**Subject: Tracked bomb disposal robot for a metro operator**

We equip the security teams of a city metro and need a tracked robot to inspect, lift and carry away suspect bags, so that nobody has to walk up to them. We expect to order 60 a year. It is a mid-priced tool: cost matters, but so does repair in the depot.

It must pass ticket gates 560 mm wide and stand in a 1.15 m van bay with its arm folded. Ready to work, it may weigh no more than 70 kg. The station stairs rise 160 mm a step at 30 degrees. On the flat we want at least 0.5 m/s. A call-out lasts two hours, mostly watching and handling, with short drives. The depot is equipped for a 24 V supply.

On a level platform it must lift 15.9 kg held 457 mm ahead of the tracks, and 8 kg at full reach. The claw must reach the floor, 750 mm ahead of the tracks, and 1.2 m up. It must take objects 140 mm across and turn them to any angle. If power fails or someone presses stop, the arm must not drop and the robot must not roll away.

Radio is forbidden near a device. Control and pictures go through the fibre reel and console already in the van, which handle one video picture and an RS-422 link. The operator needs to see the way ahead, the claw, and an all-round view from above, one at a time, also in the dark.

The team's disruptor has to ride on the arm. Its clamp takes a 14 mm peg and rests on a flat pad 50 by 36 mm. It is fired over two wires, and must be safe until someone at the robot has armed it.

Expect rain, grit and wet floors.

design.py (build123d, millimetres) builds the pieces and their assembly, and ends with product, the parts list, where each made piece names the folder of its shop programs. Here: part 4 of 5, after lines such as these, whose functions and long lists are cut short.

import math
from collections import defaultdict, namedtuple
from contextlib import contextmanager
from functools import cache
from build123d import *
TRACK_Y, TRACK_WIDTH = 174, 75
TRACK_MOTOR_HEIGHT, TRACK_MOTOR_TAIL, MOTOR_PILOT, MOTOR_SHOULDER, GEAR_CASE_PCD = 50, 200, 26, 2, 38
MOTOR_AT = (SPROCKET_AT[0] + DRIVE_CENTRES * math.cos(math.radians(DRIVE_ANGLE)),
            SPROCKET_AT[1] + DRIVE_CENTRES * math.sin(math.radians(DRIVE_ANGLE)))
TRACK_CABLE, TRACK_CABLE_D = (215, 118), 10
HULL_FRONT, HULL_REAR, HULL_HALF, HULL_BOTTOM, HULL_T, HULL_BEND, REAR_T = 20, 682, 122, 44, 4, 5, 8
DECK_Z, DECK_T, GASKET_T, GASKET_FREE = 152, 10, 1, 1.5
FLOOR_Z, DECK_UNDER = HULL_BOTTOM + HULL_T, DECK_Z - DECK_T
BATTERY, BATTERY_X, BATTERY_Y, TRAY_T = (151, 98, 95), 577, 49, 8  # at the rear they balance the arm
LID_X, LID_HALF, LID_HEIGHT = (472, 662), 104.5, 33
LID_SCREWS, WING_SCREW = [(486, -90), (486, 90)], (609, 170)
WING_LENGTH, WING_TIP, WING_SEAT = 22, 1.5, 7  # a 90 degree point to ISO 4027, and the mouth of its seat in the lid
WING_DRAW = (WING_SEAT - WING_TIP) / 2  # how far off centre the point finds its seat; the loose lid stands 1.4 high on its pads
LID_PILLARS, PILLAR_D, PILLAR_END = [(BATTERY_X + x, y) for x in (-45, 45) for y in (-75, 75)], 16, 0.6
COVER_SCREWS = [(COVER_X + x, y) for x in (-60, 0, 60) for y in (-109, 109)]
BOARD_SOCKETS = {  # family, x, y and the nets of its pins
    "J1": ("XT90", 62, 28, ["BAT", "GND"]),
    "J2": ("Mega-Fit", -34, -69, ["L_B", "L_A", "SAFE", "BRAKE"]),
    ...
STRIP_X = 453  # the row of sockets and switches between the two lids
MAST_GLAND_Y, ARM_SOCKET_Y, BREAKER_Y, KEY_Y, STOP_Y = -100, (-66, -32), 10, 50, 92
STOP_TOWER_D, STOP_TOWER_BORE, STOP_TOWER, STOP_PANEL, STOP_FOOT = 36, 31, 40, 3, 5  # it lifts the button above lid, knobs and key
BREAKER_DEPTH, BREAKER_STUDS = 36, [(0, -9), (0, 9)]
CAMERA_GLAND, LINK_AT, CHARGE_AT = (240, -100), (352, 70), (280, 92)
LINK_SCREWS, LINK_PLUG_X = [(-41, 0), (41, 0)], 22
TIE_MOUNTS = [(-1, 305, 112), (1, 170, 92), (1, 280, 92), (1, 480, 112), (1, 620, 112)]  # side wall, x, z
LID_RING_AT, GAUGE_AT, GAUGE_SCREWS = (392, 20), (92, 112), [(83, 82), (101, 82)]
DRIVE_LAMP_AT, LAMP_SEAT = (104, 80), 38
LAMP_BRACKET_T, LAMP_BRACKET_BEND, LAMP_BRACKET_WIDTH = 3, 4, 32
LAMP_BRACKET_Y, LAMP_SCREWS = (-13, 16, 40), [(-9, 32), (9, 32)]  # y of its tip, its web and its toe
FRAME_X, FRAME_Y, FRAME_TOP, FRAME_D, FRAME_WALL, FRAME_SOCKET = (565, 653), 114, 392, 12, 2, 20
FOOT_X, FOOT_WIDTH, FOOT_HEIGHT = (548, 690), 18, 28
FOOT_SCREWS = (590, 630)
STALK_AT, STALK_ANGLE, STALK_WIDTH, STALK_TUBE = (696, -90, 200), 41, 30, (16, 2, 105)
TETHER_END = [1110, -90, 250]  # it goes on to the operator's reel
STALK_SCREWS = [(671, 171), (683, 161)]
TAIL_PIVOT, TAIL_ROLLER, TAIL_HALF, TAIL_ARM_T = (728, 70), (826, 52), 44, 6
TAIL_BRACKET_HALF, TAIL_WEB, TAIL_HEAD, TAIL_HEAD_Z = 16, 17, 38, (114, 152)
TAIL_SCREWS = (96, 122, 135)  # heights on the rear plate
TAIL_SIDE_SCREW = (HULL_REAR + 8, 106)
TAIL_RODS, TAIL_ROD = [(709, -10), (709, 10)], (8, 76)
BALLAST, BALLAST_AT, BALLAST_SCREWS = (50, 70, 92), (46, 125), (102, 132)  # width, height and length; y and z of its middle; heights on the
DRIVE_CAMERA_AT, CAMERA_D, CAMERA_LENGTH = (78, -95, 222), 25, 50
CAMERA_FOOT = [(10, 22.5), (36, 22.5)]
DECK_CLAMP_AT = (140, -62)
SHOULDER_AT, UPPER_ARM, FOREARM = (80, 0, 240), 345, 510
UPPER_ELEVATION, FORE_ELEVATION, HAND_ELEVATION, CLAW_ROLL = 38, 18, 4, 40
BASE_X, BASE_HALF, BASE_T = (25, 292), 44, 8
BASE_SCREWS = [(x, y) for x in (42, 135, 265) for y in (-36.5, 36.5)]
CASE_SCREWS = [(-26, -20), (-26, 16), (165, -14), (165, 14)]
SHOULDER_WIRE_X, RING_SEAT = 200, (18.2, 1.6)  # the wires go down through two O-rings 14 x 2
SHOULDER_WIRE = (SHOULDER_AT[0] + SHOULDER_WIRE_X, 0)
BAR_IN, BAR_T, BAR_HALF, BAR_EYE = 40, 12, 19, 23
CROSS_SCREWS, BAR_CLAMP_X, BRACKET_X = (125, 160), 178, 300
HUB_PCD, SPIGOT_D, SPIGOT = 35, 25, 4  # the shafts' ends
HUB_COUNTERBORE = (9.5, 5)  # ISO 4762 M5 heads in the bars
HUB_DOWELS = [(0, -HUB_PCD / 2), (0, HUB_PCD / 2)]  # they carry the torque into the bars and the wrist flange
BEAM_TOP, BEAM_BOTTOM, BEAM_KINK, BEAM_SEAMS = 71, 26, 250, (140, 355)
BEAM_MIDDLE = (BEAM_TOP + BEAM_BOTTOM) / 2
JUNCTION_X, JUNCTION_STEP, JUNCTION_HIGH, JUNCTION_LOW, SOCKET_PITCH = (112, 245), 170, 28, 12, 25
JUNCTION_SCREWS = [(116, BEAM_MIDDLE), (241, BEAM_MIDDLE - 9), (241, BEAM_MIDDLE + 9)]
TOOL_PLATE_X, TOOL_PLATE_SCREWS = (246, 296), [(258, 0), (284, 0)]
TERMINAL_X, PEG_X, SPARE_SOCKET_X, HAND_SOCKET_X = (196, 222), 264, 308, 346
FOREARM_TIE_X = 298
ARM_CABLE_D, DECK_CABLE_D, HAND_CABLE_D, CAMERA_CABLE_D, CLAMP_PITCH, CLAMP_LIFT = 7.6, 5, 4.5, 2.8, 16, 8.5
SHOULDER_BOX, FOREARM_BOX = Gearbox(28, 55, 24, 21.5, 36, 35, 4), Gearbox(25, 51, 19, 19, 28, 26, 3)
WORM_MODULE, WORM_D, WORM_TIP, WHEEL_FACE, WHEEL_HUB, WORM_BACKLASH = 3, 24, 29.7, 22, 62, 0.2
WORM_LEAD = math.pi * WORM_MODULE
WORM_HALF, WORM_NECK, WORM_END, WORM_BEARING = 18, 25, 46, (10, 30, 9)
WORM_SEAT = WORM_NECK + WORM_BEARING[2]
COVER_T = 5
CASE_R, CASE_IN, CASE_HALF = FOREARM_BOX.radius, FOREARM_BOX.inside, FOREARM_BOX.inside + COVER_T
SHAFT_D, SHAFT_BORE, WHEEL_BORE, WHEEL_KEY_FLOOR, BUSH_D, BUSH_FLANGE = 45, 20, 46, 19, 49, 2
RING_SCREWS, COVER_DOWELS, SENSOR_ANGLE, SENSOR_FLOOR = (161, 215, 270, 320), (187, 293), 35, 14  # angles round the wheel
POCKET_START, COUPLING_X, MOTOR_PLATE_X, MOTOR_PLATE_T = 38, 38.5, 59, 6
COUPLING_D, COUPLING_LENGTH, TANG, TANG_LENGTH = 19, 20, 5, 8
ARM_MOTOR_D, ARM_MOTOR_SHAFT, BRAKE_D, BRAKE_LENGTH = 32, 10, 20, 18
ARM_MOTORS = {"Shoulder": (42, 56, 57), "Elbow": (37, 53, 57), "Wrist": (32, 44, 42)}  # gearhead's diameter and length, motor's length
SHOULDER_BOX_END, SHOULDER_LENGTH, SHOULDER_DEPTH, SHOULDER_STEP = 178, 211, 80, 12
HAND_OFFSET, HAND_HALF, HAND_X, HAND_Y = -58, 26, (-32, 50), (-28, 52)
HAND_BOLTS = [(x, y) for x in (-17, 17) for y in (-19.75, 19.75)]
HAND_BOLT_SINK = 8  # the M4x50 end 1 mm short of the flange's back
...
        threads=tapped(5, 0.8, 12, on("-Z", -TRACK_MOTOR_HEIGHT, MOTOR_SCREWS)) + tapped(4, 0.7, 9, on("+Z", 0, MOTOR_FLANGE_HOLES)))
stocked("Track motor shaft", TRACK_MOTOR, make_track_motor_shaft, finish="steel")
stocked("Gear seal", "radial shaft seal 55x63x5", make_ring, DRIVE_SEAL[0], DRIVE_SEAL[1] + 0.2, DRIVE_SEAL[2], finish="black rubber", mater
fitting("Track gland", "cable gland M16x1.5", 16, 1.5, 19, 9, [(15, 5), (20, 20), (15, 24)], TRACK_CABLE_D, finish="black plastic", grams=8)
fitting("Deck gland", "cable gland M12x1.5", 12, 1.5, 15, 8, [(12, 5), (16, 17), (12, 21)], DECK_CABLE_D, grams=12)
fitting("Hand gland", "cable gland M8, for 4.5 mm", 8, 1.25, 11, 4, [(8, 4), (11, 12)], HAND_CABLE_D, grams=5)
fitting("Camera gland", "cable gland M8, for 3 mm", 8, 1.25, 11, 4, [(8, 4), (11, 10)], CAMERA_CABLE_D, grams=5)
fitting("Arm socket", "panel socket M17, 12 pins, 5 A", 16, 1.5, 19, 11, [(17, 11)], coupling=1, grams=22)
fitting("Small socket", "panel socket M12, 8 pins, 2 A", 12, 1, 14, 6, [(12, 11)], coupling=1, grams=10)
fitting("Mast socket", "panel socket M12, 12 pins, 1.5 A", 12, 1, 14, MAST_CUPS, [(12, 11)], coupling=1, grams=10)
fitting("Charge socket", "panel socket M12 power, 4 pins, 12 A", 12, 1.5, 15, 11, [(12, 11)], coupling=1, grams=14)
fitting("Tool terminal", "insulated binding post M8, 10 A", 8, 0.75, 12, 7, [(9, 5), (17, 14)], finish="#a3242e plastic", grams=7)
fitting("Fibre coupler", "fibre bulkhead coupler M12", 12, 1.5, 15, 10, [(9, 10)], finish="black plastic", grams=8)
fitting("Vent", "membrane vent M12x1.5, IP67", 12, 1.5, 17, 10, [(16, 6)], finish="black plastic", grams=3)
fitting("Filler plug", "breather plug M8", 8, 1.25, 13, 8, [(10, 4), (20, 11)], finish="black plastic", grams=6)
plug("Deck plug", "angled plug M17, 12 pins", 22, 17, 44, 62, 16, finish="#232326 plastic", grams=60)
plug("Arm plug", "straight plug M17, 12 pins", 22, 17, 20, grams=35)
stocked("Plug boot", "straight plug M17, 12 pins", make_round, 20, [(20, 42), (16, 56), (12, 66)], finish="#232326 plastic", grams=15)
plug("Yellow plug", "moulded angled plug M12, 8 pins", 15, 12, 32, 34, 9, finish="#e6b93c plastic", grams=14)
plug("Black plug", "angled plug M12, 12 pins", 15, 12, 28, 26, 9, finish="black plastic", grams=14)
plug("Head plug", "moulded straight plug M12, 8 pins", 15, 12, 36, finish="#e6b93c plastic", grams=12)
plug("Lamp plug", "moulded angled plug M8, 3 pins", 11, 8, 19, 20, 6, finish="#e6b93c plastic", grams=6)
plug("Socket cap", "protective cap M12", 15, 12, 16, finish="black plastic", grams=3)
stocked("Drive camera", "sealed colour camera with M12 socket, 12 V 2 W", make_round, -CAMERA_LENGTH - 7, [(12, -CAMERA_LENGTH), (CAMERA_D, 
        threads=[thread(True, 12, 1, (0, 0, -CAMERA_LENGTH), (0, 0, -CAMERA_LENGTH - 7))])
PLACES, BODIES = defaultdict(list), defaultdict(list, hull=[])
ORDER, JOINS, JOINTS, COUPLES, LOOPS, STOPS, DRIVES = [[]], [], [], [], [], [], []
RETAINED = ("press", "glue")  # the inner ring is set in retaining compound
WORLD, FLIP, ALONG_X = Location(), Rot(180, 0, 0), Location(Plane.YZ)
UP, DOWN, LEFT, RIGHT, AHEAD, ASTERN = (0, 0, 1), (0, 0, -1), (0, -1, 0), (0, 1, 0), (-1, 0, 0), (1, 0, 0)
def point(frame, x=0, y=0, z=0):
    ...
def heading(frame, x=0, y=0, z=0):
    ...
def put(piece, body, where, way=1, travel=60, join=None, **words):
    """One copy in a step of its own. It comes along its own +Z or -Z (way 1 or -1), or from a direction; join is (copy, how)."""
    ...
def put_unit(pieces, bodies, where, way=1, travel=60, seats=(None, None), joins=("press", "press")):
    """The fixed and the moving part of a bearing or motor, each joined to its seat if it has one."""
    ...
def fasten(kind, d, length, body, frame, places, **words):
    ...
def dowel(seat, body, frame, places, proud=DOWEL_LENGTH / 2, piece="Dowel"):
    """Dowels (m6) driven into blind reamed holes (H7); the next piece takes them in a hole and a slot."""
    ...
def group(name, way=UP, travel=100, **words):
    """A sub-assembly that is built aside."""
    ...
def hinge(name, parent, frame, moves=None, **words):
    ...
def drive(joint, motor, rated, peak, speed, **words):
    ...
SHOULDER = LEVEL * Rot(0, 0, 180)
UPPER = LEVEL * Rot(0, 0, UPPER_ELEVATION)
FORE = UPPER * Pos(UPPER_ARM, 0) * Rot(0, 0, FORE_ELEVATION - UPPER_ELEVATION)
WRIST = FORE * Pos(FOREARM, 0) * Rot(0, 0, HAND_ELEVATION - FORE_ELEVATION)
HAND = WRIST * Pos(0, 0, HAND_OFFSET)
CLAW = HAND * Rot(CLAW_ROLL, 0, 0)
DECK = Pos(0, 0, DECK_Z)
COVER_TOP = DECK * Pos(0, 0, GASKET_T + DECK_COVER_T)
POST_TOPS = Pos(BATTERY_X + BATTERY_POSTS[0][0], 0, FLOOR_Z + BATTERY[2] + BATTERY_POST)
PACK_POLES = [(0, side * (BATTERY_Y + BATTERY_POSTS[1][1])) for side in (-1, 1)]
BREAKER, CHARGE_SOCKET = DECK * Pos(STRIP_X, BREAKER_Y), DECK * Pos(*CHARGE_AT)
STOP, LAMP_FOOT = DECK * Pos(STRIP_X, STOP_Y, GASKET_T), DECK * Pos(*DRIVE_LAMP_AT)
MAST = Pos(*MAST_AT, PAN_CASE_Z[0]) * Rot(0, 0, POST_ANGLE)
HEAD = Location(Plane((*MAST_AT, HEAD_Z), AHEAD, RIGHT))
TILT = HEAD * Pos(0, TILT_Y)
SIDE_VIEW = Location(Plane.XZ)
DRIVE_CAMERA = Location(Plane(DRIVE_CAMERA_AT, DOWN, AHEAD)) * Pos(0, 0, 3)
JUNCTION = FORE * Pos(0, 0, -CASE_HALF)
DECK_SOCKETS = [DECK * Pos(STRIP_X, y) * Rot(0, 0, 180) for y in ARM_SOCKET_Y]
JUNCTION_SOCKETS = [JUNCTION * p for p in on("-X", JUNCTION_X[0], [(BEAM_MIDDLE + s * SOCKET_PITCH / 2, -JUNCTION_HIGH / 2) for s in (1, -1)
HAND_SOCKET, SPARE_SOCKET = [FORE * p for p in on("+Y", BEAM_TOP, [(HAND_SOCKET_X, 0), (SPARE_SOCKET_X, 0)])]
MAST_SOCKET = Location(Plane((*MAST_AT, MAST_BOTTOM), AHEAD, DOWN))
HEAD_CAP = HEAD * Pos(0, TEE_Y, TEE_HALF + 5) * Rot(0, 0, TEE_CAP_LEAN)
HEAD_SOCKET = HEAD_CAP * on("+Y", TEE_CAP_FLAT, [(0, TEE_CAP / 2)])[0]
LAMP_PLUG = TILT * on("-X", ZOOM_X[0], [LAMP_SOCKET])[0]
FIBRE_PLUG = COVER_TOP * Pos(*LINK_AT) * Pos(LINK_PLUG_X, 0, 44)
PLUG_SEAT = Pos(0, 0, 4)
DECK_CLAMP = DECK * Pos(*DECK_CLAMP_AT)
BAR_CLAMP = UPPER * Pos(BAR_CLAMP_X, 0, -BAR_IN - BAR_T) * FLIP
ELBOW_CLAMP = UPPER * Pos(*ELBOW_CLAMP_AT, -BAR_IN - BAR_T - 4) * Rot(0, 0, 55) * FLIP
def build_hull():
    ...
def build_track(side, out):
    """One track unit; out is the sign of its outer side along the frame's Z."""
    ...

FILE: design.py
def build_worm_drive(name, what, grams, case, body, frame, way, turn, output, shaft_piece):
    """Fills a worm case. frame: the wheel's axis, with the cover toward +Z and the motor toward way * X; turn: the wheel's angle in it."""
    box, wheel_piece, ring_piece, plate_piece = ((SHOULDER_BOX, "Shoulder wheel", "Shoulder magnet ring", "Shoulder motor plate") if name == "Shoulder"
                                                 else (FOREARM_BOX, "Worm wheel", "Magnet ring", "Motor plate"))
    rotor = f"{name.lower()} worm"
    line = frame * Location(Plane((0, centres(box), 0), (0, -1, 0), (way, 0, 0)))
    spun, wheel_at = line * Rot(0, 0, way * turn * box.teeth), frame * Rot(0, 0, turn)
    cover_side, plug_side = heading(frame, z=1), heading(line, z=-1)
    onto_tang = [heading(line, z=TANG_LENGTH), heading(frame, z=60)]
    rings = bearing("Worm bearing", "angular contact ball bearing 7200 B 10x30x9", WORM_BEARING, 32)
    put("Pivot bush", body, frame * Pos(0, 0, -box.inside) * FLIP, cover_side, join=(case, "press"))
    far_ring = put_unit(rings, (body, rotor), line * Pos(0, 0, WORM_NECK), -1, 95)[1]
    with group(f"{name} wheel set", cover_side, 80):
        shaft = put(shaft_piece, output, wheel_at)
        for side in (wheel_at, wheel_at * Rot(0, 0, 180)):
            put(key(8, 7, box.key), output, side * Pos(WHEEL_KEY_FLOOR, 0, -1), heading(side, x=1), 20, (shaft, "press"))
        wheel = put(wheel_piece, output, wheel_at, -1, 70, (shaft, "press"))
        put(ring_piece, output, wheel_at * Pos(0, 0, WHEEL_FACE / 2), join=(wheel, "glue"))
    with group(f"{name} worm set", plug_side, 105, lead=WORM_LEAD, at=point(line)):  # it is wound into the wheel's throat
        worm = put("Worm", rotor, spun)
        put_unit(rings, (body, rotor), line * on("-Z", -WORM_NECK)[0], 1, 40, (None, worm))
    JOINS.append([far_ring, worm, "glue"])
    put("Worm plug", body, line * on("-Z", -WORM_SEAT)[0])
    put("Worm coupling", rotor, spun * Pos(0, 0, COUPLING_X), path=onto_tang)
    with group(f"{name} motor set", path=onto_tang):
        head_d, head, long = ARM_MOTORS[name]
        back, screws = Pos(0, 0, MOTOR_PLATE_X + MOTOR_PLATE_T) * FLIP, circle_of(box.motor_pcd, 4, 45)
        pieces = gearmotor(name, what, grams, head_d, arm_motor_length(name), (ARM_MOTOR_SHAFT, MOTOR_PLATE_T + TANG_LENGTH, "tang"), screws, box.motor_screw,
                           [(BRAKE_D, -head - long), (ARM_MOTOR_D - 0.2, -head)])
        motor = put_unit(pieces, (body, rotor), line * back)
        PLACES[pieces[1]][-1] = spun * Rot(0, 0, 90) * back
        put(plate_piece, body, line * Pos(0, 0, MOTOR_PLATE_X) * Rot(0, 0, 90 - 90 * way), -1)
        fasten(CAP, box.motor_screw, 12, body, line, on("-Z", MOTOR_PLATE_X, screws))
    fasten(SUNK, 3, 10, body, frame, on("-Z", -box.inside - COVER_T, [(way * x, y) for x, y in plate_screws(box)]))
    put("Angle sensor", body, sensor_seat(box, frame, way))
    fasten(SUNK, 3, 10, body, sensor_seat(box, frame, way), on("+Z", 4))
    dowel(case, body, frame, on("+Z", box.inside, [(way * x, y) for x, y in on_rim(box, COVER_DOWELS)]), 3.2)
    hinge(rotor, body, line)
    COUPLES.append({"follows": rotor, "drive": name.lower(), "ratio": box.teeth * (1 if name == "Shoulder" else -1), "between": [worm, wheel]})
    return motor, shaft


def sensor_seat(box, frame, way):
    (x, y), = on_rim(box, [SENSOR_ANGLE])
    return frame * Pos(way * x, y, SENSOR_FLOOR) * Rot(0, 0, 90 + way * (SENSOR_ANGLE - 90))


def close_case(piece, body, frame, screws, bush_x=None, inside=CASE_IN):
    with group(f"{piece} set", RIGHT, 60):
        cover = put(piece, body, frame * Pos(0, 0, inside))
        if bush_x is not None:
            put("Pivot bush", body, frame * Pos(bush_x, 0, inside), -1, 20, (cover, "press"))
    fasten(SUNK, 3, 10, body, frame, on("+Z", inside + COVER_T, screws))


def dress_shaft(shaft, frame, inside):
    for side in (WORLD, FLIP):
        put("V-ring", "upper arm", frame * side * Pos(0, 0, inside + COVER_T), join=(shaft, "press"))
        dowel(shaft, "upper arm", frame * side, on("+Z", BAR_IN, HUB_DOWELS), piece="Hub dowel")


def fit_bar(side):
    put("Arm bar", "upper arm", UPPER * side * Pos(0, 0, BAR_IN))


def build_shoulder():
    put("Wire way ring", "hull", DECK * Pos(*SHOULDER_WIRE, RING_SEAT[1] / 2))
    with group("shoulder unit"):
        case = put("Shoulder case", "hull", SHOULDER)
        motor, shaft = build_worm_drive("Shoulder", "gear motor 24 V 50 W with spring-applied brake and 42 mm planetary head 196:1, 15 N m", 760,
                                        case, "hull", SHOULDER, 1, UPPER_ELEVATION, "upper arm", "Shoulder shaft")
        put("Filler plug", "hull", SHOULDER * FILLER[0])
        put("Wire way ring", "hull", DECK * Pos(*SHOULDER_WIRE, BASE_T - RING_SEAT[1] / 2), DOWN)
        put("Arm base", "hull", DECK, DOWN)
        fasten(SUNK, 6, 16, "hull", DECK, on("-Z", 0, shifted(CASE_SCREWS, SHOULDER_AT)))
    close_case("Shoulder cover", "hull", SHOULDER, SHOULDER_COVER_SCREWS, 0, SHOULDER_BOX.inside)
    fasten(CAP, 8, 16, "hull", DECK, on("+Z", BASE_T, BASE_SCREWS))
    dress_shaft(shaft, SHOULDER * Rot(0, 0, UPPER_ELEVATION), SHOULDER_BOX.inside)
    hinge("shoulder", "hull", UPPER, "upper arm", range=[15 - UPPER_ELEVATION, 165 - UPPER_ELEVATION])
    drive("shoulder", motor, 180, 200, 7, brake=True)  # 75 mN m at 6400 rpm; gearhead 80%, worm and bushes 55%


def build_arm():
    bend, pitch = FORE_ELEVATION - UPPER_ELEVATION, HAND_ELEVATION - FORE_ELEVATION
    fit_bar(FLIP)
    with group("forearm unit", RIGHT, 110):
        case = put("Forearm", "forearm", FORE)
        elbow_motor, elbow_shaft = build_worm_drive("Elbow", "gear motor 24 V 50 W with spring-applied brake and 37 mm planetary head 150:1, 9.3 N m", 680,
                                                    case, "forearm", FORE, 1, -bend, "upper arm", "Pivot shaft")
        wrist_motor, wrist_shaft = build_worm_drive("Wrist", "gear motor 24 V 25 W with spring-applied brake and 32 mm planetary head 138:1, 5 N m", 430,
                                                    case, "forearm", FORE * Pos(FOREARM, 0), -1, pitch, "hand", "Wrist shaft")
        put("Tie mount", "forearm", FORE * Pos(FOREARM_TIE_X, BEAM_MIDDLE, -CASE_IN), join=(case, "glue"))
        put("Tool peg", "forearm", JUNCTION * Pos(PEG_X, BEAM_MIDDLE) * FLIP)
        fasten(BUTTON, 6, 16, "forearm", FORE, on("+Z", -CASE_IN, [(PEG_X, BEAM_MIDDLE)]))
        with group("junction", LEFT, 60):
            put("Junction block", "forearm", JUNCTION)
            for socket in JUNCTION_SOCKETS:
                put("Arm socket", "forearm", socket)
            for where in on("-Z", -JUNCTION_LOW, [(x, BEAM_MIDDLE) for x in TERMINAL_X]):
                put("Tool terminal", "forearm", JUNCTION * where)
        fasten(CAP, 3, 30, "forearm", JUNCTION, on("-Z", 3 - JUNCTION_HIGH, JUNCTION_SCREWS[:1]))
        fasten(CAP, 3, 16, "forearm", JUNCTION, on("-Z", -JUNCTION_LOW, JUNCTION_SCREWS[1:]))
        put("Tool plate", "forearm", FORE * on("+Y", BEAM_TOP)[0])
        fasten(SUNK, 4, 10, "forearm", FORE, on("+Y", BEAM_TOP + 3, TOOL_PLATE_SCREWS))
        put("Small socket", "forearm", HAND_SOCKET)
        put("Small socket", "forearm", SPARE_SOCKET)
        put("Socket cap", "forearm", SPARE_SOCKET * PLUG_SEAT)
        close_case("Elbow cover", "forearm", FORE, ELBOW_COVER_SCREWS, 0)
        close_case("Wrist cover", "forearm", FORE, WRIST_COVER_SCREWS, FOREARM)
        close_case("Beam cover", "forearm", FORE, BEAM_COVER_SCREWS)
        dress_shaft(elbow_shaft, FORE * Rot(0, 0, -bend), CASE_IN)
        put("Shaft seal", "forearm", FORE * Pos(FOREARM, 0, (WRIST_GROOVE_DEPTH - CASE_HALF + WRIST_SHAFT_END) / 2), -1)  # it goes in greased
        dowel(wrist_shaft, "hand", WRIST, on("-Z", WRIST_SHAFT_END, HUB_DOWELS), piece="Hub dowel")
        flange = put("Wrist flange", "hand", WRIST * Pos(0, 0, HAND_FACE), -1)
        fasten(SUNK, 4, 16, "hand", WRIST, on("-Z", HAND_FACE, circle_of(HUB_PCD, 4, 45)))
        dowel(flange, "hand", WRIST, on("-Z", HAND_FACE, HAND_DOWELS))
    put("Cross piece", "upper arm", UPPER)
    fit_bar(WORLD)
    for side in (WORLD, FLIP):
        fasten(CAP, 5, 20, "upper arm", UPPER * side, on("+Z", BAR_IN + BAR_T - HUB_COUNTERBORE[1], HUB_SCREWS))
        fasten(BUTTON, 6, 25, "upper arm", UPPER * side, on("+Z", BAR_IN + BAR_T, [(x, 0) for x in CROSS_SCREWS]))
    bracket = UPPER * Pos(0, 0, -BAR_IN - BAR_T - 4)
    put("Cable bracket", "upper arm", bracket, -1)
    fasten(SUNK, 4, 12, "upper arm", bracket, on("-Z", 0, BRACKET_SCREWS))
    for body, where, length in (("hull", DECK_CLAMP, 25), ("upper arm", BAR_CLAMP, 25), ("upper arm", ELBOW_CLAMP, 20)):
        put("Cable clamp", body, where, 1, 30)
        fasten(BUTTON, 4, length, body, where, on("+Z", 15))
    hinge("elbow", "upper arm", FORE, "forearm", range=[-155 - bend, -bend])
    hinge("wrist", "forearm", WRIST, "hand", range=[-90 - pitch, 90 - pitch])
    drive("elbow", elbow_motor, 115, 155, 10, brake=True)  # 75 mN m at 6400 rpm; gearhead 75%
    drive("wrist", wrist_motor, 52, 64, 11, brake=True)  # 37 mN m at 6400 rpm; gearhead 75%


def build_finger(name, frame):
    outer, inner = [frame * Pos(*pivot) * Rot(0, 0, FINGER_ANGLE) for pivot in (OUTER_PIVOT, INNER_PIVOT)]
    jaw, across = frame * Pos(*JAW_AT), heading(frame, y=1)

    def pin(body, where):
        put("Finger screw", body, where * Pos(0, 0, PALM_HALF))
        put("Lock nut M4", body, where * Pos(0, 0, -PALM_HALF - 0.05) * FLIP)
    put("Outer link", f"{name} outer link", outer, across)
    put("Inner link", f"{name} inner link", inner, heading(frame, x=1), 140)
    for where in (outer, inner):
        pin("claw", where)
    with group(f"{name} tip", heading(frame, x=1)):
        for z in (-PALM_HALF, PALM_SLOT):
            prong = put("Jaw", f"{name} jaw", jaw * Pos(0, 0, z))
            put("Jaw pad", f"{name} jaw", jaw * Pos(0, 0, z), 1, 20, (prong, "glue"))
            if z < 0:
                put("Jaw spacer", f"{name} jaw", jaw * Pos(*JAW_SPACER))
        fasten(BUTTON, 4, 35, f"{name} jaw", jaw, on("+Z", PALM_HALF, [JAW_SPACER]))
        put("Lock nut M4", f"{name} jaw", jaw * Pos(*JAW_SPACER, -PALM_HALF) * FLIP)
    for pivot in JAW_PIVOTS:
        pin(f"{name} jaw", jaw * Pos(*pivot))
    hinge(f"{name} outer link", "claw", outer, range=[0, 43])
    hinge(f"{name} inner link", "claw", inner, range=[0, 43])
    hinge(f"{name} jaw", f"{name} outer link", jaw, range=[-43, 0])
    LOOPS.append({"between": ["grip nut", f"{name} outer link"], "type": "slot", "along": across, "at": point(frame, *polar(CRANK, CRANK_ANGLE, OUTER_PIVOT)), "axis": heading(frame, z=1)})
    LOOPS.append({"between": [f"{name} jaw", f"{name} inner link"], "at": point(jaw, *JAW_PIVOTS[1]), "axis": heading(frame, z=1)})


def build_hand():
    rear, front = HAND_X
    line, spindle_line, ahead, behind = HAND * ALONG_X, CLAW * ALONG_X, heading(HAND, x=1), heading(HAND, x=-1)
    rings = bearing("Roll bearing", "ball bearing 6806-2RS 30x42x7", ROLL_BEARING, 26)
    face_screws = circle_of(HAND_MOTOR_PCD, 3)
    with group("hand unit", LEFT, 60):
        case = put("Hand case", "hand", HAND)
        motor_line = line * Pos(ROLL_CENTRES, 0)
        meshed = motor_line * Rot(0, 0, (180 - CLAW_ROLL * ROLL_GEAR) / ROLL_PINION)
        pieces = gearmotor("Roll", "planetary gear motor 22 mm 24 V 10 W 590:1", 150, HAND_MOTOR_D, ROLL_MOTOR_LENGTH, (6, 22, "key"), ROLL_MOTOR_SCREWS, 2, pilot=[(ROLL_PILOT - 0.02, 2)])
        roll_motor = put_unit(pieces, ("hand", "roll motor"), motor_line * Pos(0, 0, ROLL_MOTOR_X), -1, 100)
        PLACES[pieces[1]][-1] = meshed * Pos(0, 0, ROLL_MOTOR_X)
        fasten(CAP, 2, 8, "hand", motor_line, on("+Z", ROLL_MOTOR_X + ROLL_WALL, ROLL_MOTOR_SCREWS))
        with group("roll pinion set", ahead, 60):
            small = put("Roll pinion", "roll motor", meshed * Pos(0, 0, ROLL_GEAR_X))
            for where in on("-Z", ROLL_GEAR_X - PINION_COLLAR) + on("+Z", ROLL_GEAR_X + ROLL_FACE + PINION_COLLAR):
                put_unit(bearing("Pinion bearing", "ball bearing 6802-2RS 15x24x5", PINION_BEARING, 7), ("hand", "roll motor"), motor_line * where, 1, 20, (None, small))
        dowel(case, "hand", line, on("+Z", front, NOSE_DOWELS))
        with group("spindle set", ahead, 120):
            spindle = put("Roll spindle", "claw", spindle_line)
            pieces = gearmotor("Grip", "planetary gear motor 22 mm 24 V 30 W 72:1", 175, HAND_MOTOR_D, GRIP_MOTOR_LENGTH, (6, 7, "tang"), face_screws, 2)
            grip_motor = put_unit(pieces, ("claw", "grip screw"), spindle_line * Pos(0, 0, PALM_X - 8), -1, 120)
            fasten(CAP, 2, 10, "claw", spindle_line, on("+Z", PALM_X - 3, face_screws))
            with group("nose set", behind, 110):
                put("Hand nose", "hand", line * Pos(0, 0, front))
                put_unit(rings, ("hand", "claw"), line * Pos(0, 0, front + NOSE_T - ROLL_BEARING[2]), 1, 20, (None, spindle), RETAINED)
            put(key(3, 3, 8), "claw", spindle_line * Pos(13.2, 0, ROLL_GEAR_X + ROLL_FACE / 2), heading(spindle_line, x=1), 20, (spindle, "press"))
            large = put("Roll gear", "claw", spindle_line * Pos(0, 0, ROLL_GEAR_X), -1, 100, (spindle, "glue"))
        fasten(CAP, 3, 12, "hand", line, on("+Z", front + NOSE_T - 6, HAND_SCREWS))
        put_unit(rings, ("hand", "claw"), line * Pos(0, 0, rear), -1, 30, (None, spindle), RETAINED)
        put("Roll circlip", "claw", line * Pos(0, 0, rear - 1.55), -1, 20, (spindle, "snap"))
        with group("cap set", behind, 60):
            put("Hand cap", "hand", line * Pos(0, 0, rear))
            put_unit(("Slip ring stator", "Slip ring rotor"), ("hand", "claw"), line * Pos(0, 0, HAND_RING_X))
            fasten(BUTTON, 3, 10, "hand", line, on("+Z", HAND_RING_X + 4, SLIP_RING_SCREWS))
            for piece, where in zip(("Hand gland", "Camera gland"), on("-Z", -HAND_HALF, HAND_GLANDS)):
                put(piece, "hand", HAND * where)
        fasten(CAP, 3, 25, "hand", line, on("-Z", rear + 9 - CAP_DEPTH, HAND_SCREWS))
        put("Thrust washer", "claw", spindle_line * Pos(0, 0, PALM_X))
        with group("palm set", ahead, 60):
            put("Palm", "claw", CLAW)
            put("Thrust washer", "claw", spindle_line * Pos(0, 0, PALM_X + 5), -1)
            lead_screw = put("Grip screw", "grip screw", spindle_line, -1)
        fasten(CAP, 4, 12, "claw", spindle_line, on("+Z", PALM_FLOOR - 4.5, PALM_SCREWS))
        nut = put("Grip nut", "grip nut", CLAW * Pos(NUT_X, 0), ahead)  # the motor winds it in
        build_finger("upper", CLAW)
        build_finger("lower", CLAW * FLIP)
        side = HAND * Pos(0, 0, -HAND_HALF)
        put("Claw camera case", "hand", side, -1)
        fasten(CAP, 4, 35, "hand", side, on("-Z", 8 - CLAW_CAMERA_WIDTH, CLAW_CAMERA_SCREWS))
        put("Bullet camera", "hand", side * on("+X", CLAW_CAMERA_X[1] - 60 + CAMERA_LENGTH, [CLAW_CAMERA_AXIS])[0], 1, 70)
        fasten(GRUB, 4, 5, "hand", side, on("-Z", CLAW_CAMERA_AXIS[1] - CAMERA_D / 2 - 5, [(25, CLAW_CAMERA_AXIS[0])]))
    fasten(CAP, 4, 50, "hand", HAND, on("-Z", HAND_BOLT_SINK - HAND_HALF, HAND_BOLTS))
    hinge("claw roll", "hand", line, "claw")
    hinge("roll motor", "hand", motor_line * Pos(0, 0, ROLL_MOTOR_X))
    hinge("grip screw", "claw", spindle_line * Pos(0, 0, PALM_X))
    JOINTS.append({"name": "grip", "type": "slide", "on": "claw", "moves": "grip nut", "at": point(CLAW, NUT_X), "axis": ahead, "range": [0, GRIP_STROKE]})
    COUPLES.append({"follows": "roll motor", "drive": "claw roll", "ratio": -ROLL_GEAR / ROLL_PINION, "between": [small, large]})
    COUPLES.append({"follows": "grip screw", "drive": "grip", "ratio": -360 / 1.25, "between": [lead_screw, nut]})
    drive("claw roll", roll_motor, 5.5, 7, 55)  # 12 mN m at 8100 rpm; gearhead 55%
    drive("grip", grip_motor, 1500, 1650, 2.7)  # 30 mN m at 9500 rpm; gearhead 75%, screw 19%; 150 N at the jaws


def build_frame():
    foot_top = DECK_Z + FOOT_HEIGHT
    with group("rear frame"):
        bows = []
        for x in FRAME_X:
            if bows:
                rails = [put("Frame rail", "hull", Pos(FRAME_X[0] + FRAME_D / 2, s * (FRAME_Y - 6), FRAME_TOP) * ALONG_X, join=(bows[0], "weld")) for s in (-1, 1)]  # TIG
            bows.append(put("Frame bow", "hull", Location(Plane((x, 0, FRAME_TOP), DOWN, RIGHT)), ASTERN))
        JOINS.extend([rail, bows[1], "weld"] for rail in rails)
        for s in (-1, 1):
            for x, bow in zip(FRAME_X, bows):
                put("Frame post", "hull", Pos(x, s * FRAME_Y, foot_top - FRAME_SOCKET) * Rot(0, 0, -90 * s), DOWN, join=(bow, "weld"))
        for s, way in ((-1, LEFT), (1, RIGHT)):
            foot = put("Frame foot", "hull", Pos(0, s * FRAME_Y), DOWN)
            for x in FRAME_X:
                put(spring_pin(4, FOOT_WIDTH), "hull", Pos(x, s * FRAME_Y, foot_top - FRAME_SOCKET / 2) * SIDE_VIEW, way, 30, (foot, "press"))
    for s in (-1, 1):
        fasten(CAP, 6, 30, "hull", WORLD, on("+Z", foot_top - 7, [(x, s * FRAME_Y) for x in FOOT_SCREWS]), path=[[0, 0, 45], [0, s * 150, 0]])
        put("Wing screw", "hull", on("+Y" if s > 0 else "-Y", s * (LID_HALF - WING_DRAW + WING_LENGTH), [WING_SCREW])[0], 1, 30)  # 0.8 N m draws the battery lid down with 240 N
    for where in on("+Z", GASKET_T + LID_HEIGHT, LID_SCREWS):
        put("Thumb screw", "hull", DECK * where)


STALK_HEAD = STALK * Pos(37 + STALK_TUBE[2] - 14, 0) * ALONG_X

def build_stalk_and_tail():
    with group("tether stalk", ASTERN):
        put("Stalk block", "hull", STALK)
        put("Stalk tube", "hull", STALK * Pos(37, 0) * ALONG_X)
        fasten(GRUB, 5, 6, "hull", STALK, on("+Z", STALK_TUBE[0] / 2 + 6, [(50, 0)]))
        put("Stalk head", "hull", STALK_HEAD)
        fasten(GRUB, 5, 10, "hull", STALK_HEAD, on("+X", STALK_TUBE[0] / 2 + 10, [(0, 7)]))
        put("Fibre coupler", "hull", STALK_HEAD * Pos(0, 0, 42))
    fasten(CAP, 6, 30, "hull", WORLD, on("-Y", -FRAME_Y - FOOT_WIDTH / 2, STALK_SCREWS))
    bracket = put("Tail bracket", "hull", SIDE_VIEW, ASTERN)
    for where in on("+Y", TAIL_HEAD_Z[1], TAIL_RODS):
        put("Tail rod", "hull", SIDE_VIEW * where, 1, 90, (bracket, "glue"))
    fasten(CAP, 6, 25, "hull", WORLD, on("+X", HULL_REAR + TAIL_WEB, [(0, TAIL_SCREWS[0])]))
    fasten(CAP, 6, 40, "hull", WORLD, on("+X", HULL_REAR + TAIL_HEAD - 6, [(0, z) for z in TAIL_SCREWS[1:]]))
    for face, level in (("+Z", TAIL_BRACKET_HALF), ("-Z", -TAIL_BRACKET_HALF)):
        fasten(BUTTON, 5, 8, "hull", SIDE_VIEW, on(face, level, [TAIL_SIDE_SCREW]))  # they blank spare tapped holes
    end, pivot = TAIL_HALF + TAIL_ARM_T, SIDE_VIEW * Pos(*TAIL_PIVOT)
    put("Tail bar", "hull", pivot, 1, 80)
    for side in (WORLD, FLIP):
        put("Tail barrel", "hull", pivot * side)
    for face, way in (("+Z", 1), ("-Z", -1)):  # the tail keeps the robot from going over backward on stairs
        put("Tail arm", "hull", SIDE_VIEW * Pos(0, 0, min(way * end, way * TAIL_HALF)), way)
        put("Wide washer M8", "hull", pivot * on(face, way * end)[0])
        fasten(BUTTON, 8, 16, "hull", pivot, on(face, way * (end + 2)))
        if way > 0:
            put("Tail axle", "hull", SIDE_VIEW * Pos(*TAIL_ROLLER), -1)
            put("Tail roller", "tail roller", SIDE_VIEW * Pos(*TAIL_ROLLER), -1, 100)
        fasten(BUTTON, 6, 16, "hull", SIDE_VIEW, on(face, way * end, [TAIL_ROLLER]))
    hinge("tail roller", "hull", SIDE_VIEW * Pos(*TAIL_ROLLER))
    for s in (-1, 1):
        put("Ballast", "hull", Pos(HULL_REAR, s * BALLAST_AT[0], BALLAST_AT[1]) * ALONG_X)
        fasten(HEX, 8, 100, "hull", WORLD, on("+X", HULL_REAR + BALLAST[2], [(s * BALLAST_AT[0], z) for z in BALLAST_SCREWS]))


def build_head():
    left, right = HEAD * Pos(0, 0, -TEE_HALF), HEAD * Pos(0, 0, TEE_HALF)
    rings = bearing("Tilt bearing", "flanged ball bearing F688-2RS 8x16x5", TILT_BEARING, 5, (18, 1))
    with group("tilt cheek set", LEFT, 70):
        cheek = put("Tilt cheek", "head", left)
        pieces = gearmotor("Tilt", "planetary gear motor 16 mm 24 V 2 W 794:1", 50, HEAD_MOTOR_D, HEAD_MOTOR_LENGTH, (4, 16, "flat"), HEAD_MOTOR_SCREWS, 2, pilot=[(HEAD_PILOT - 0.02, 2)])
        motor = put_unit(pieces, ("head", "tilt motor"), left * Pos(0, TILT_MOTOR_Y) * FLIP, -1)
        fasten(CAP, 2, 8, "head", left, on("-Z", -4, shifted(HEAD_MOTOR_SCREWS, (0, TILT_MOTOR_Y))))
    fasten(CAP, 3, 16, "head", left, on("-Z", 7 - CHEEK_T, TEE_SCREWS))
    with group("camera set", RIGHT, 70):
        put("Zoom camera", "camera", TILT)
        for piece, side, seat in (("Hollow trunnion", WORLD, "Plain cheek-1"), ("Drive trunnion", FLIP, cheek)):
            where = TILT * side * Pos(0, 0, ZOOM_HALF)
            stub = put(piece, "camera", where)
            fasten(SUNK, 3, 8, "camera", where, on("+Z", 4, TRUNNION_SCREWS))
            put_unit(rings, ("head", "camera"), where * Pos(0, 0, 5), 1, 30, (seat, stub), RETAINED)
        stop = put(spring_pin(3, 8), "camera", where * Pos(-TILT_STOP_R, 0, 4.5), 1, 30, (stub, "press"))
        put("Rain hood", "camera", TILT, UP)
        fasten(BUTTON, 3, 6, "camera", TILT, on("+Y", ZOOM_HALF + HOOD_T, HOOD_SCREWS))
        put("Lamp", "camera", TILT * Pos(LAMP_AT[0], ZOOM_HALF), UP)
        put("Lamp plug", "camera", LAMP_PLUG)
    put("Plain cheek", "head", right)
    fasten(BUTTON, 3, 6, "head", right, on("+Z", 5, CHEEK_PAIR))  # they blank spare tapped holes
    put("Tee cap", "head", HEAD_CAP)
    fasten(CAP, 3, 30, "head", right, on("+Z", 5 + TEE_CAP - 3, TEE_SCREWS))
    put("Small socket", "head", HEAD_SOCKET)
    put("Head plug", "head", HEAD_SOCKET * PLUG_SEAT)
    small = put("Motor pulley", "tilt motor", left * Pos(0, TILT_MOTOR_Y, -7) * FLIP, join=(motor[1], "glue"))
    large = put("Tilt pulley", "camera", left * Pos(0, TILT_Y, -7) * FLIP, join=(stub, "glue"))
    belt = put("Tilt belt", "head", left * Pos(0, 0, -14.5), in_place="wound")  # an endless belt, slid on with its pulleys
    put("Cheek cover", "head", left * Pos(0, 0, -CHEEK_T - 2), -1)
    fasten(BUTTON, 3, 8, "head", left, on("-Z", -CHEEK_T - 2, CHEEK_SCREWS))
    hinge("tilt", "head", TILT, "camera", range=list(TILT_RANGE))
    STOPS.extend({"joint": "tilt", "at": angle, "between": [stop, cheek]} for angle in TILT_RANGE)
    hinge("tilt motor", "head", left * Pos(0, TILT_MOTOR_Y))
    COUPLES.append({"follows": "tilt motor", "drive": "tilt", "between": [small, large], "belt": belt})
    drive("tilt", motor, 1.2, 1.6, 36)  # 2.1 mN m at 7440 rpm; gearhead 50%


def build_mast():
    plate = MAST * Pos(0, 0, -PAN_SPIGOT - 3)
    motor_at = plate * Pos(-PAN_CENTRES, 0)
    meshed = motor_at * Rot(0, 0, (180 + POST_ANGLE * PAN_GEAR) / PAN_PINION)
    with group("mast", heading(MAST, x=-1)):
        case = put("Pan case", "hull", MAST)
        rings = bearing("Pan bearing", "ball bearing 6803-2RS 17x26x5", PAN_BEARING, 8)
        for z, way in ((PAN_CASE_HEIGHT - PAN_BEARING[2], 1), (16, -1)):
            put_unit(rings, ("hull", "head"), MAST * Pos(0, 0, z), way, 40, (case, "Pan spindle-1"), RETAINED)
        put("Pan seal", "hull", MAST * Pos(0, 0, COLLAR_UNDER) * FLIP, UP, join=(case, "press"))
        upright = Pos(*MAST_AT, PAN_CASE_Z[0])
        with group("pan set"):
            spindle = put("Pan spindle", "head", upright)
            put("Pan skirt", "head", upright, -1)
            for where in skirt_screws(COLLAR_D):
                fasten(BUTTON, 3, 8, "head", upright, [where])
            put_unit(("Slip ring stator", "Slip ring rotor"), ("head", "hull"), upright * Pos(0, 0, PAN_RING_Z) * FLIP, -1)
            fasten(BUTTON, 3, 10, "head", upright, on("+Z", PAN_RING_Z, SLIP_RING_SCREWS))
            put("Head tee", "head", HEAD, UP)
            fasten(CAP, 4, 20, "head", upright, on("-Z", COLLAR_UNDER + 8, TEE_BOLTS))
        put("Pan circlip", "head", upright * Pos(0, 0, 14.95), -1, 30, (spindle, "snap"))
        with group("pan motor set", DOWN, 40):
            put("Pan plate", "hull", plate)
            pieces = gearmotor("Pan", "planetary gear motor 16 mm 24 V 2 W 794:1", 50, HEAD_MOTOR_D, HEAD_MOTOR_LENGTH, (4, 19, "flat"), HEAD_MOTOR_SCREWS, 2, pilot=[(HEAD_PILOT - 0.02, 2)])
            motor = put_unit(pieces, ("hull", "pan motor"), motor_at, -1)
            PLACES[pieces[1]][-1] = meshed
            fasten(CAP, 2, 8, "hull", motor_at, on("+Z", 3, HEAD_MOTOR_SCREWS))
            small = put("Pan pinion", "pan motor", meshed * Pos(0, 0, 19) * FLIP, UP)
            fasten(GRUB, 3, 4, "pan motor", meshed, on("+X", 5.5, [(0, 9.5)]))
        fasten(CAP, 3, 8, "hull", plate, on("-Z", 0, PAN_PLATE_SCREWS))
        build_head()
        put("Mast tube", "hull", MAST, -1, 80)
        for where in mast_screws():
            fasten(BUTTON, 3, 8, "hull", MAST, [where])
        put("Mast socket", "hull", MAST_SOCKET)
    clamp = MAST * Pos(POST_REACH, 0)
    put("Post clamp", "hull", clamp, heading(MAST, x=1), 30, ("Frame post-1", "clamp"))
    JOINS.append([case, "Frame post-1", "clamp"])
    fasten(CAP, 4, 16, "hull", clamp, on("+X", 10, POST_SCREWS))
    put("Black plug", "hull", MAST_SOCKET * PLUG_SEAT, 1, 20)
    hinge("pan", "hull", upright * Pos(0, 0, 25), "head", range=[-180, 180])  # the slip ring lets it turn on past both ends
    hinge("pan motor", "hull", motor_at)
    COUPLES.append({"follows": "pan motor", "drive": "pan", "ratio": -PAN_GEAR / PAN_PINION, "between": [small, spindle]})
    drive("pan", motor, 1, 1.3, 45)  # the same motor as for the tilt


def build_drive_camera():
    mount = Pos(DRIVE_CAMERA_AT)
    put("Camera mount", "hull", mount)
    fasten(CAP, 5, 16, "hull", mount, on("+Z", DECK_Z + 6 - DRIVE_CAMERA_AT[2], CAMERA_FOOT))
    put("Drive camera", "hull", DRIVE_CAMERA, 1, 70)
    fasten(GRUB, 4, 4, "hull", mount, on("-Y", -CAMERA_D / 2 - 4, [(23, 0)]))
    put("Yellow plug", "hull", DRIVE_CAMERA * Pos(0, 0, -CAMERA_LENGTH) * FLIP)
    put("Deck gland", "hull", LAMP_FOOT)
    put("Lamp bracket", "hull", LAMP_FOOT)
    fasten(BUTTON, 5, 12, "hull", LAMP_FOOT, on("+Z", LAMP_BRACKET_T, LAMP_SCREWS))
    put("Drive lamp", "hull", LAMP_FOOT * Pos(0, 0, LAMP_SEAT))
    put("Lamp nut", "hull", LAMP_FOOT * Pos(0, 0, LAMP_SEAT - LAMP_BRACKET_T) * FLIP, path=[[0, 0, -8], [-60, 0, 0]])  # it is slipped over the lead first


def close_hull():
    put("Charge socket", "hull", CHARGE_SOCKET)
    for side, s in (("left", -1), ("right", 1)):
        with group(f"{side} battery", UP, 120):
            where = Pos(BATTERY_X, s * BATTERY_Y, FLOOR_Z)
            battery = put("Battery", "hull", where)
            put("Battery strap", "hull", where, 1, 80, (battery, "glue"))
    put("Pack fuse", "hull", POST_TOPS)  # it is the link between the two batteries
    fasten(BUTTON, 5, 8, "hull", POST_TOPS, on("+Z", LUG_T, FUSE_HOLES + PACK_POLES))
    with group("battery lid set"):
        lid = put("Battery lid", "hull", DECK * Pos(0, 0, GASKET_T))
        for where in on("-Z", GASKET_T + PILLAR_END, LID_PILLARS):
            put("Battery pad", "hull", DECK * where, join=(lid, "glue"))
    with group("cover set"):
        put("Electronics cover", "hull", DECK * Pos(0, 0, GASKET_T))
        put("Lid ring", "hull", COVER_TOP * Pos(*LID_RING_AT))
        unit = put("Link unit", "hull", COVER_TOP * Pos(*LINK_AT))
        fasten(BUTTON, 4, 8, "hull", COVER_TOP * Pos(*LINK_AT), on("+Z", 3, LINK_SCREWS))
    fasten(BUTTON, 5, 12, "hull", COVER_TOP, on("+Z", 0, COVER_SCREWS))
    put("Fibre plug", "hull", FIBRE_PLUG, join=(unit, "press"))  # it latches in its socket
    for socket in DECK_SOCKETS:
        put("Deck plug", "hull", socket * PLUG_SEAT)
    for socket in JUNCTION_SOCKETS:
        put_unit(("Arm plug", "Plug boot"), ("forearm", "forearm"), socket * PLUG_SEAT, 1, 15)
    put("Yellow plug", "forearm", HAND_SOCKET * PLUG_SEAT)
    put("Socket cap", "hull", CHARGE_SOCKET * PLUG_SEAT)


def lay_out():
    build_hull()
    build_shoulder()
    build_arm()
    build_hand()
    build_track("left", 1)
    build_track("right", -1)
    build_drive_camera()
    close_hull()
    build_frame()
    build_mast()
    build_stalk_and_tail()


def copies(piece, shape=None):
    shape = shape or SHAPES[piece]()
    return [where * shape for where in PLACES[piece]]


# ---------------------------------------------------------------- wiring
#
# Rail   source                                                      volts  amps
# BAT    two batteries joined by a 50 A fuse, through the breaker     24     40
# +24V   BAT through a fuse: converters, gauge, drive lamp            24     3
# SAFE   +24V through the stop button: relay coil, five brakes        24     1.2
# VM     BAT through relay K1. The stop button and the watchdog each  24     40
#        drop it, and a latch keeps it off until the operator resets
# +12V   converter: cameras, mast lamp, fibre converter               12     2
# +5V    converter: processor, angle sensors, video switch            5      1
# TOOL   capacitor, charged by an isolated converter behind the key;  24     2
#        at rest relay K2 parts both posts from it and shorts them
#
# Load or input, rated / limit       driver or input            socket   harness
# track motors, 10 / 25 A            two BTN8982 each           J2, J3   Left track, Right track
# track brakes, 0.33 A               SAFE, low-side switch      J2, J3   Left track, Right track
# shoulder 2.6 / 2.9 A, and sensor   two BTN8982, analogue      J6       Shoulder
# elbow 2.6 / 3.5 A, wrist 1.3 / 1.6 two BTN8982, DRV8871       J4       Deck power, Arm power, Forearm power
# arm brakes, 0.12 A each            SAFE, low-side switch      J4, J6   with their motors
# elbow and wrist sensors, tool      analogue inputs, K2        J5, J13  Deck signal, Arm signal, Forearm signal
# roll 0.55 / 0.7 A, grip 1.5 / 1.6  DRV8871 each               J4       on from Forearm: Hand, Claw ring, slip ring, Grip
# claw camera                        video switch               J5       on from Forearm: Hand
# pan and tilt, 0.09 / 0.12 A        DRV8871 each               J7       Mast, Pan, slip ring, Head
# zoom camera and lamp               video switch, zoom output  J7       on from Head: Zoom camera, Lamp
# drive camera, drive lamp 0.2 A     video and low-side switch  J8, J16  Drive camera, Drive lamp
# fibre converter                    MAX490, video switch       J9       Link, Fibre, Tether
# stop button, battery gauge         SAFE, +24V                 J10, J11 Stop, Gauge
# arming key, charger 3 A            VM, BAT                    J14, J15 Key, Charge
#
# Each bridge but the tracks' has a fuse of its own, no larger than the thinnest wire or contact behind it bears: shoulder and
# elbow 4 A (AWG22, 0.34 mm2), wrist 2 A (AWG24), grip 2 A and roll 1 A (AWG26, slip ring), pan and tilt 1 A (AWG28, 1.5 A socket).
# In a twisted-pair cable, pins 1 and 2 take the first pair, 3 and 4 the second, and so on: each video line is twisted with
# its own return, and the two firing wires with each other. The signal cables outside the housings are screened.

COLOURS = ["white", "brown", "green", "yellow", "grey", "pink", "blue", "red", "black", "violet"]  # DIN 47100
AMPS = {"L": 15, "R": 15, "SAFE": 0.33, "BRAKE": 0.33, "HOLD": 0.24, "SHOULDER": 2.6, "ELBOW": 2.6, "WRIST": 1.3, "ROLL": 0.55, "GRIP": 1.5,
        "PAN": 0.09, "TILT": 0.09, "TOOL": 2, "+24V": 0.2, "LAMP": 0.2, "+12V": 0.7, "GND": 0.7}
HAND_NETS = ["ROLL_A", "ROLL_B", "GRIP_A", "GRIP_B", "+12V", "GND", "VIDEO_CLAW", "VIDEO_RTN"]
ZOOM_NETS = ["+12V", "GND", "VIDEO_MAST", "VIDEO_RTN", "ZOOM"]
CUT_LENGTHS = {  # free lengths in mm, in the order of each harness's runs
    "Battery plus": [97], "Supply": [53, 70, 205], "Left track": [122, 170], "Right track": [122, 170],
    "Stop": [110], "Key": [65], "Gauge": [55, 145, 110], "Charge": [195], "Drive lamp": [14, 130, 112, 200],
    "Drive camera": [145, 105, 120], "Link": [255], "Fibre": [250, 460], "Tether": [302],
    "Shoulder": [15, 190, 13, 120], "Deck power": [190], "Deck signal": [19, 75, 190],
    "Arm power": [265, 304, 145, 335], "Arm signal": [265, 305, 130, 325],
    "Forearm power": [95, 24, 105, 22, 37, 25], "Forearm signal": [95, 195, 28, 65, 50, 80, 22, 45, 165, 55],
    "Hand": [320, 14, 18, 25, 44, 60], "Claw camera": [34, 95], "Claw ring": [46], "Grip": [68],
    "Mast": [125, 120], "Pan": [68, 26, 110], "Head": [30, 29, 85], "Zoom camera": [95], "Lamp": [36],
}
HARNESSES = []


def amps(net):
    return 0.05 if net.endswith("_POS") else AMPS.get(net.split("_")[0], 0.05)


def nets_of(ref):
    return [net for net in BOARD_SOCKETS[ref][3] if net]


POWER_NETS = nets_of("J4")
SIGNAL_PAIRS = [("+12V", "GND"), ("VIDEO_CLAW", "VIDEO_RTN"), ("ELBOW_POS", "WRIST_POS"), ("TOOL", "TOOL_LOW"), ("SCREEN", "+5V")]
SIGNAL_NETS = [net for pair in SIGNAL_PAIRS for net in pair]


def header(ref, **words):
    return {"board": "Main board-1", "ref": ref, "nets": nets_of(ref), **words}


def end(copy, by, frame, nets, **words):
    """The wires leave along the frame's Z."""
    return {"on": copy, "by": by, "at": point(frame), "out": heading(frame, z=1), "row": heading(frame, x=1), "nets": nets, **words}


def cups(copy, socket, depth, nets, by="solder", circle=7):
    """The solder cups or flying leads behind a round panel socket or a slip ring."""
    back = socket * Pos(0, 0, -depth) * FLIP
    return end(copy, by, back, nets, pins={str(k): point(back, *spot) for k, spot in enumerate(circle_of(circle, max(8, len(nets)))[:len(nets)], 1)})


def angled(copy, drawn, by, frame, reach, height, nets):
    return end(copy, by, frame * Pos(reach, 0, height), nets, drawn=drawn, after=drawn, exit=heading(frame, x=1), row=heading(frame, y=1))


def facing(frame, face, *at):
    return frame * Pos(*at) * on(face, 0)[0]


def hold(frame, **words):
    return {"at": point(frame), "along": heading(frame, z=1), **words}


def tie(k, d):
    side, x, z = TIE_MOUNTS[k - 1]
    return hold(facing(WORLD, "+X", x, side * (HULL_HALF - HULL_T - 4.5 - d / 2), z), tie=f"Tie mount-{k}")


def deck_gland(k, spot):
    return hold(DECK * Pos(*spot, 14), by=f"Deck gland-{k}")


def way(frame, *points):
    return [point(frame, *p) for p in points]


def wires(ends, first, second, size, load=None):
    """One wire for each net that the two ends share."""
    a, b = ends[first]["nets"], ends[second]["nets"]
    colours = {"GND": "black", "BAT": "red", "PACK": "red"}
    return [[net, f"{first}.{k + 1}", f"{second}.{b.index(net) + 1}", f"{size} {colours.get(net, COLOURS[k])}", load or amps(net)]
            for k, net in enumerate(a) if net in b]


def cable(ends, first, second, kind, d):
    cores = [[net, str(k + 1), str(ends[second]["nets"].index(net) + 1), COLOURS[k], amps(net)] for k, net in enumerate(ends[first]["nets"])]
    return [{"kind": kind, "d": d, "from": first, "to": second, **({"cores": cores} if cores else {})}]


def run(*via, **words):
    return {"via": list(via), **words}


def harness(name, after, ends, runs, holds=None, **content):
    lengths = iter(CUT_LENGTHS[name])
    for each in runs:
        each["via"] = [word for item in each["via"][:-1] for word in ([item, next(lengths)] if isinstance(item, str) else [list(item)])] + each["via"][-1:]
    plain = {label: {k: v for k, v in words.items() if k != "nets"} for label, words in ends.items()}
    HARNESSES.append({"name": name, "after": after, "ends": plain, "holds": holds or {}, "runs": runs, **content})


def lug(copy, face, turn, net):
    """A ring under the screw of a terminal; the wire leaves it at an angle about the face's Z."""
    return end(copy, "ring M5", face * Rot(0, 0, turn) * ALONG_X, [net], row=heading(face, z=1))


def wire_supply():
    minus, plus = [POST_TOPS * Pos(*spot) for spot in PACK_POLES]
    load, line = [BREAKER * face for face in on("-Z", -DECK_T - BREAKER_DEPTH, BREAKER_STUDS)]
    size = ("8 mm2 silicone", 40)
    ends = {"plus": lug("Battery-2", plus, -130, "PACK"), "line": lug("Main breaker-1", line, -40, "PACK")}
    harness("Battery plus", "Pack fuse-1", ends, [run("plus", (496, 60, 149), (487, 50, 128), (478, 40, 105), "line", cover="sleeve")], wires=wires(ends, "plus", "line", *size))
    ends = {"board": header("J1"), "load": lug("Main breaker-1", load, 135, "BAT"), "minus": lug("Battery-1", minus, 130, "GND")}
    harness("Supply", "Pack fuse-1", ends,
            [run("board", (411, 24, 116), "fork"), run("fork", (412, -18, 112), (432, -18, 103), "load"),
             run("fork", (410, -22, 112), (445, -42, 84), (482, -48, 98), (487, -50, 128), (496, -60, 149), "minus", cover="sleeve")],
            {"fork": hold(facing(WORLD, "-Y", 405, 4, 124))}, wires=wires(ends, "board", "load", *size) + wires(ends, "board", "minus", *size))

def wire_hull():
    for k, (name, s, ref) in enumerate((("Left track", -1, "J2"), ("Right track", 1, "J3")), 1):
        x, z = TRACK_CABLE
        tail = facing(WORLD, "+X", MOTOR_AT[0] + TRACK_MOTOR_TAIL, s * (TRACK_Y + 5), MOTOR_AT[1] - 8)
        ends = {"board": header(ref, fitted_in_place=True, keyed="by the length of its lead"), "motor": end(f"Track motor-{k}", "mould", tail, nets_of(ref))}
        harness(name, f"Hex bolt M8x100-{3 * k}", ends, [run("motor", (202, s * 169, 124), (x, s * 140, z), "gland", (250, s * 56, 122), (290, s * 63, 126), "board")],
                {"gland": hold(facing(WORLD, "+Y", x, s * 104, z), by=f"Track gland-{k}")}, cables=cable(ends, "board", "motor", "4x2.5 PUR cable", TRACK_CABLE_D))
    ends = {"board": header("J10"), "switch": end("Stop button-1", "lead", facing(STOP, "-Z", 0, 0, STOP_TOWER - 34), nets_of("J10"), pitch=4)}
    harness("Stop", "Cover gasket-1", ends, [run("switch", (STRIP_X, STOP_Y, 130), (436, 80, 95), "board", cover="sleeve")], wires=wires(ends, "board", "switch", "AWG24", 1.2))
    ends = {"board": header("J14"), "switch": end("Arming switch-1", "solder", facing(DECK, "-Z", STRIP_X, KEY_Y, -34), nets_of("J14"), pitch=6)}
    harness("Key", "Cover gasket-1", ends, [run("switch", (436, 53, 95), "board")], wires=wires(ends, "board", "switch", "AWG24", 0.1))
    ends = {"board": header("J11"), "gauge": end("Battery gauge-1", "lead", facing(WORLD, "+Y", HULL_REAR - 17, GAUGE_AT[0] + 10.2, GAUGE_AT[1]), nets_of("J11"), pitch=2)}
    harness("Gauge", "Cover gasket-1", ends, [run("gauge", "rear tie", "tie", (440, 108, 104), (420, 84, 92), "board")],
            {"rear tie": tie(5, 2.5), "tie": tie(4, 2.5)}, wires=wires(ends, "board", "gauge", "AWG24", 0.05))
    ends = {"board": header("J15"), "socket": cups("Charge socket-1", CHARGE_SOCKET, 11, nets_of("J15"))}
    harness("Charge", "Charge socket-1", ends, [run("socket", (292, 92, 118), (340, 88, 104), (376, 20, 100), "board", cover="sleeve")], wires=wires(ends, "board", "socket", "AWG20", 3))
    ends = {"board": header("J16", fitted_in_place=True), "lamp": end("Drive lamp-1", "lead", facing(LAMP_FOOT, "-Z", 0, 0, LAMP_SEAT - 10), nets_of("J16"))}
    harness("Drive lamp", "Lamp nut-1", ends, [run("lamp", "gland", (*DRIVE_LAMP_AT, 135), (125, 100, 100), "front tie", "tie", (350, 92, 104), (346, 50, 114), (322, 38, 104), "board")],
            {"gland": deck_gland(3, DRIVE_LAMP_AT), "front tie": tie(2, DECK_CABLE_D), "tie": tie(3, DECK_CABLE_D)}, cables=cable(ends, "board", "lamp", "2x0.2 PUR cable", DECK_CABLE_D))
    ends = {"board": header("J8", fitted_in_place=True),
            "plug": angled("Drive camera-1", "Yellow plug-1", "M12 8", DRIVE_CAMERA * Pos(0, 0, -CAMERA_LENGTH) * FLIP, 34, 24.5, nets_of("J8"))}
    harness("Drive camera", "Yellow plug-1", ends,
            [run("plug", (170, -96, 162), (198, -98, 178), (220, -99, 196), "gland", (262, -106, 114), "tie", (340, -104, 112), (380, -86, 100), "board")],
            {"gland": deck_gland(1, CAMERA_GLAND), "tie": tie(1, DECK_CABLE_D)}, cables=cable(ends, "board", "plug", "4x0.25 screened twisted-pair cable", DECK_CABLE_D))
    ends = {"board": header("J9"), "unit": end("Link unit-1", "mould", facing(COVER_TOP, "-Z", *LINK_AT, -8), nets_of("J9"))}
    harness("Link", "@battery lid set", ends, [run("unit", (350, 55, 120), (338, 5, 118), (345, -45, 120), (382, -52, 116), (400, -28, 96), "board")],  # its loop lets the cover be laid aside
            cables=cable(ends, "board", "unit", "8x0.14 screened twisted-pair cable", DECK_CABLE_D))
    ends = {"plug": end("Link unit-1", "push-pull 2", FIBRE_PLUG * Pos(0, 0, 30), [], drawn="Fibre plug-1", fitted_in_place=True), "coupler": end("Fibre coupler-1", "lead", facing(STALK_HEAD, "-Z", 0, 0, 32), [])}
    harness("Fibre", "@tether stalk", ends, [run("plug", (396, 78, 285), (445, 94, 310), (510, 108, 314), "post", (632, 84, 266), (654, 16, 226), (648, -45, 198), (670, -82, 190), point(STALK), point(STALK, 60), "coupler")],
            {"post": {"tie": "Frame post-3", "at": [FRAME_X[0] - 3, FRAME_Y - 7.5, 298], "along": [1, -0.3, -0.45]}}, cables=cable(ends, "plug", "coupler", "turquoise fibre", 4))
    ends = {"coupler": end("Fibre coupler-1", "mould", STALK_HEAD * Pos(0, 0, 52), []), "reel": {"by": "open", "at": TETHER_END, "out": [-1, 0, 0.2], "nets": []}}
    harness("Tether", "@tether stalk", ends, [run("coupler", (875, STALK_AT[1], 330), "reel")], cables=cable(ends, "coupler", "reel", "blue fibre", 4))


def worm_ends(name, k, box, frame, by, toward=1):
    """The leads of one worm drive's motor, brake and angle sensor, and the sensor's way past the motor."""
    axis, back = name.upper(), MOTOR_PLATE_X + MOTOR_PLATE_T + arm_motor_length(name)
    motor = end(f"{name} motor-1", by, facing(frame, "+X" if toward > 0 else "-X", toward * back, centres(box), 0) * Rot(0, 0, 90), [axis + "_A", axis + "_B", "SAFE", "HOLD"], pitch=2)
    sensor = end(f"Angle sensor-{k}", by, facing(sensor_seat(box, frame, toward), "+X", 5, 0, 2), ["+5V", "GND", axis + "_POS"], pitch=1.3)
    low = centres(box) - box.pocket
    return motor, sensor, way(frame, *[(toward * x, low + y, box.inside - z) for x, y, z in ((MOTOR_PLATE_X + 3, 2.4, 2.4), (100, 3.5, 3), (back - 20, 5.5, 4))])


def wire_arm():
    motor, sensor, corner = worm_ends("Shoulder", 1, SHOULDER_BOX, SHOULDER, "lead")
    ends = {"board": header("J6", fitted_in_place=True), "motor": motor, "sensor": sensor}
    harness("Shoulder", "@shoulder unit", ends,
            [run("motor", "fork"), run("sensor", *corner, point(SHOULDER, 198, 46, 10), "fork"), run("fork", "seal", (*SHOULDER_WIRE, 136), (296, -18, 108), "board")],
            {"fork": hold(facing(SHOULDER, "+Y", SHOULDER_WIRE_X + 2, 65, 0)),
             "seal": hold(facing(SHOULDER, "+Y", SHOULDER_WIRE_X, SHOULDER_DEPTH - 3, 0), by="glue", on="Shoulder case-1")},  # it keeps the grease out of the hull
            wires=wires(ends, "board", "motor", "AWG22 silicone") + wires(ends, "board", "sensor", "AWG26 PTFE"))
    ends = {"board": header("J4"), "socket": cups("Arm socket-1", DECK_SOCKETS[0], 11, POWER_NETS)}
    harness("Deck power", "Cover gasket-1", ends, [run("socket", (440, -68, 116), (380, -62, 100), (330, -26, 100), "board", cover="sleeve")], wires=wires(ends, "board", "socket", "AWG22 PTFE"))
    ends = {"board": header("J5"), "firing": header("J13"), "socket": cups("Arm socket-2", DECK_SOCKETS[1], 11, SIGNAL_NETS)}
    harness("Deck signal", "Cover gasket-1", ends,
            [run("socket", "fork"), run("fork", (436, -48, 102), "board", cover="twisted"), run("fork", (462, -20, 92), (452, 30, 84), (420, 50, 104), (407, 68, 92), "firing", cover="twisted")],
            {"fork": hold(DECK_SOCKETS[1] * Pos(0, 0, -30))}, wires=[w for to in ("board", "firing") for w in wires(ends, "socket", to, "AWG24 PTFE")])
    for k, (name, nets, kind) in enumerate((("power", POWER_NETS, "10x0.34 robot cable"), ("signal", SIGNAL_NETS, "10x0.25 screened twisted-pair robot cable"))):
        across = (k - 0.5) * CLAMP_PITCH
        ends = {"deck": angled(f"Arm socket-{k + 1}", f"Deck plug-{k + 1}", "M17 12", DECK_SOCKETS[k] * PLUG_SEAT, 62, 33, nets),
                "arm": end(f"Arm socket-{k + 3}", "M17 12", JUNCTION_SOCKETS[k] * PLUG_SEAT * Pos(0, 0, 66), nets, drawn=f"Plug boot-{k + 1}")}
        for plug_end in ends.values():
            plug_end["keyed"] = f"insert coding {k + 1}"
        clamps = {label: hold(facing(frame, "+X", 0, s * across, CLAMP_LIFT), by=f"Cable clamp-{n}")
                  for n, (label, frame, s) in enumerate((("foot", DECK_CLAMP, 1), ("bar", BAR_CLAMP, -1), ("elbow", ELBOW_CLAMP, -1)), 1)}
        lane = DECK_CLAMP_AT[1] + across
        harness(f"Arm {name}", f"Plug boot-{k + 1}", ends,
                [run("deck", (300, lane, 180), (210, lane, 163), "foot", (78, lane - 2, 176), (50, lane - 6, 240), "bar", "elbow",
                     *way(FORE, (-36, 22, -58), (-84, 70 + across / 2, -54 + across), (-52, 108, -48 + across), (0, 70 - across, -40)), "arm")],
                clamps, cables=cable(ends, "deck", "arm", kind, ARM_CABLE_D))
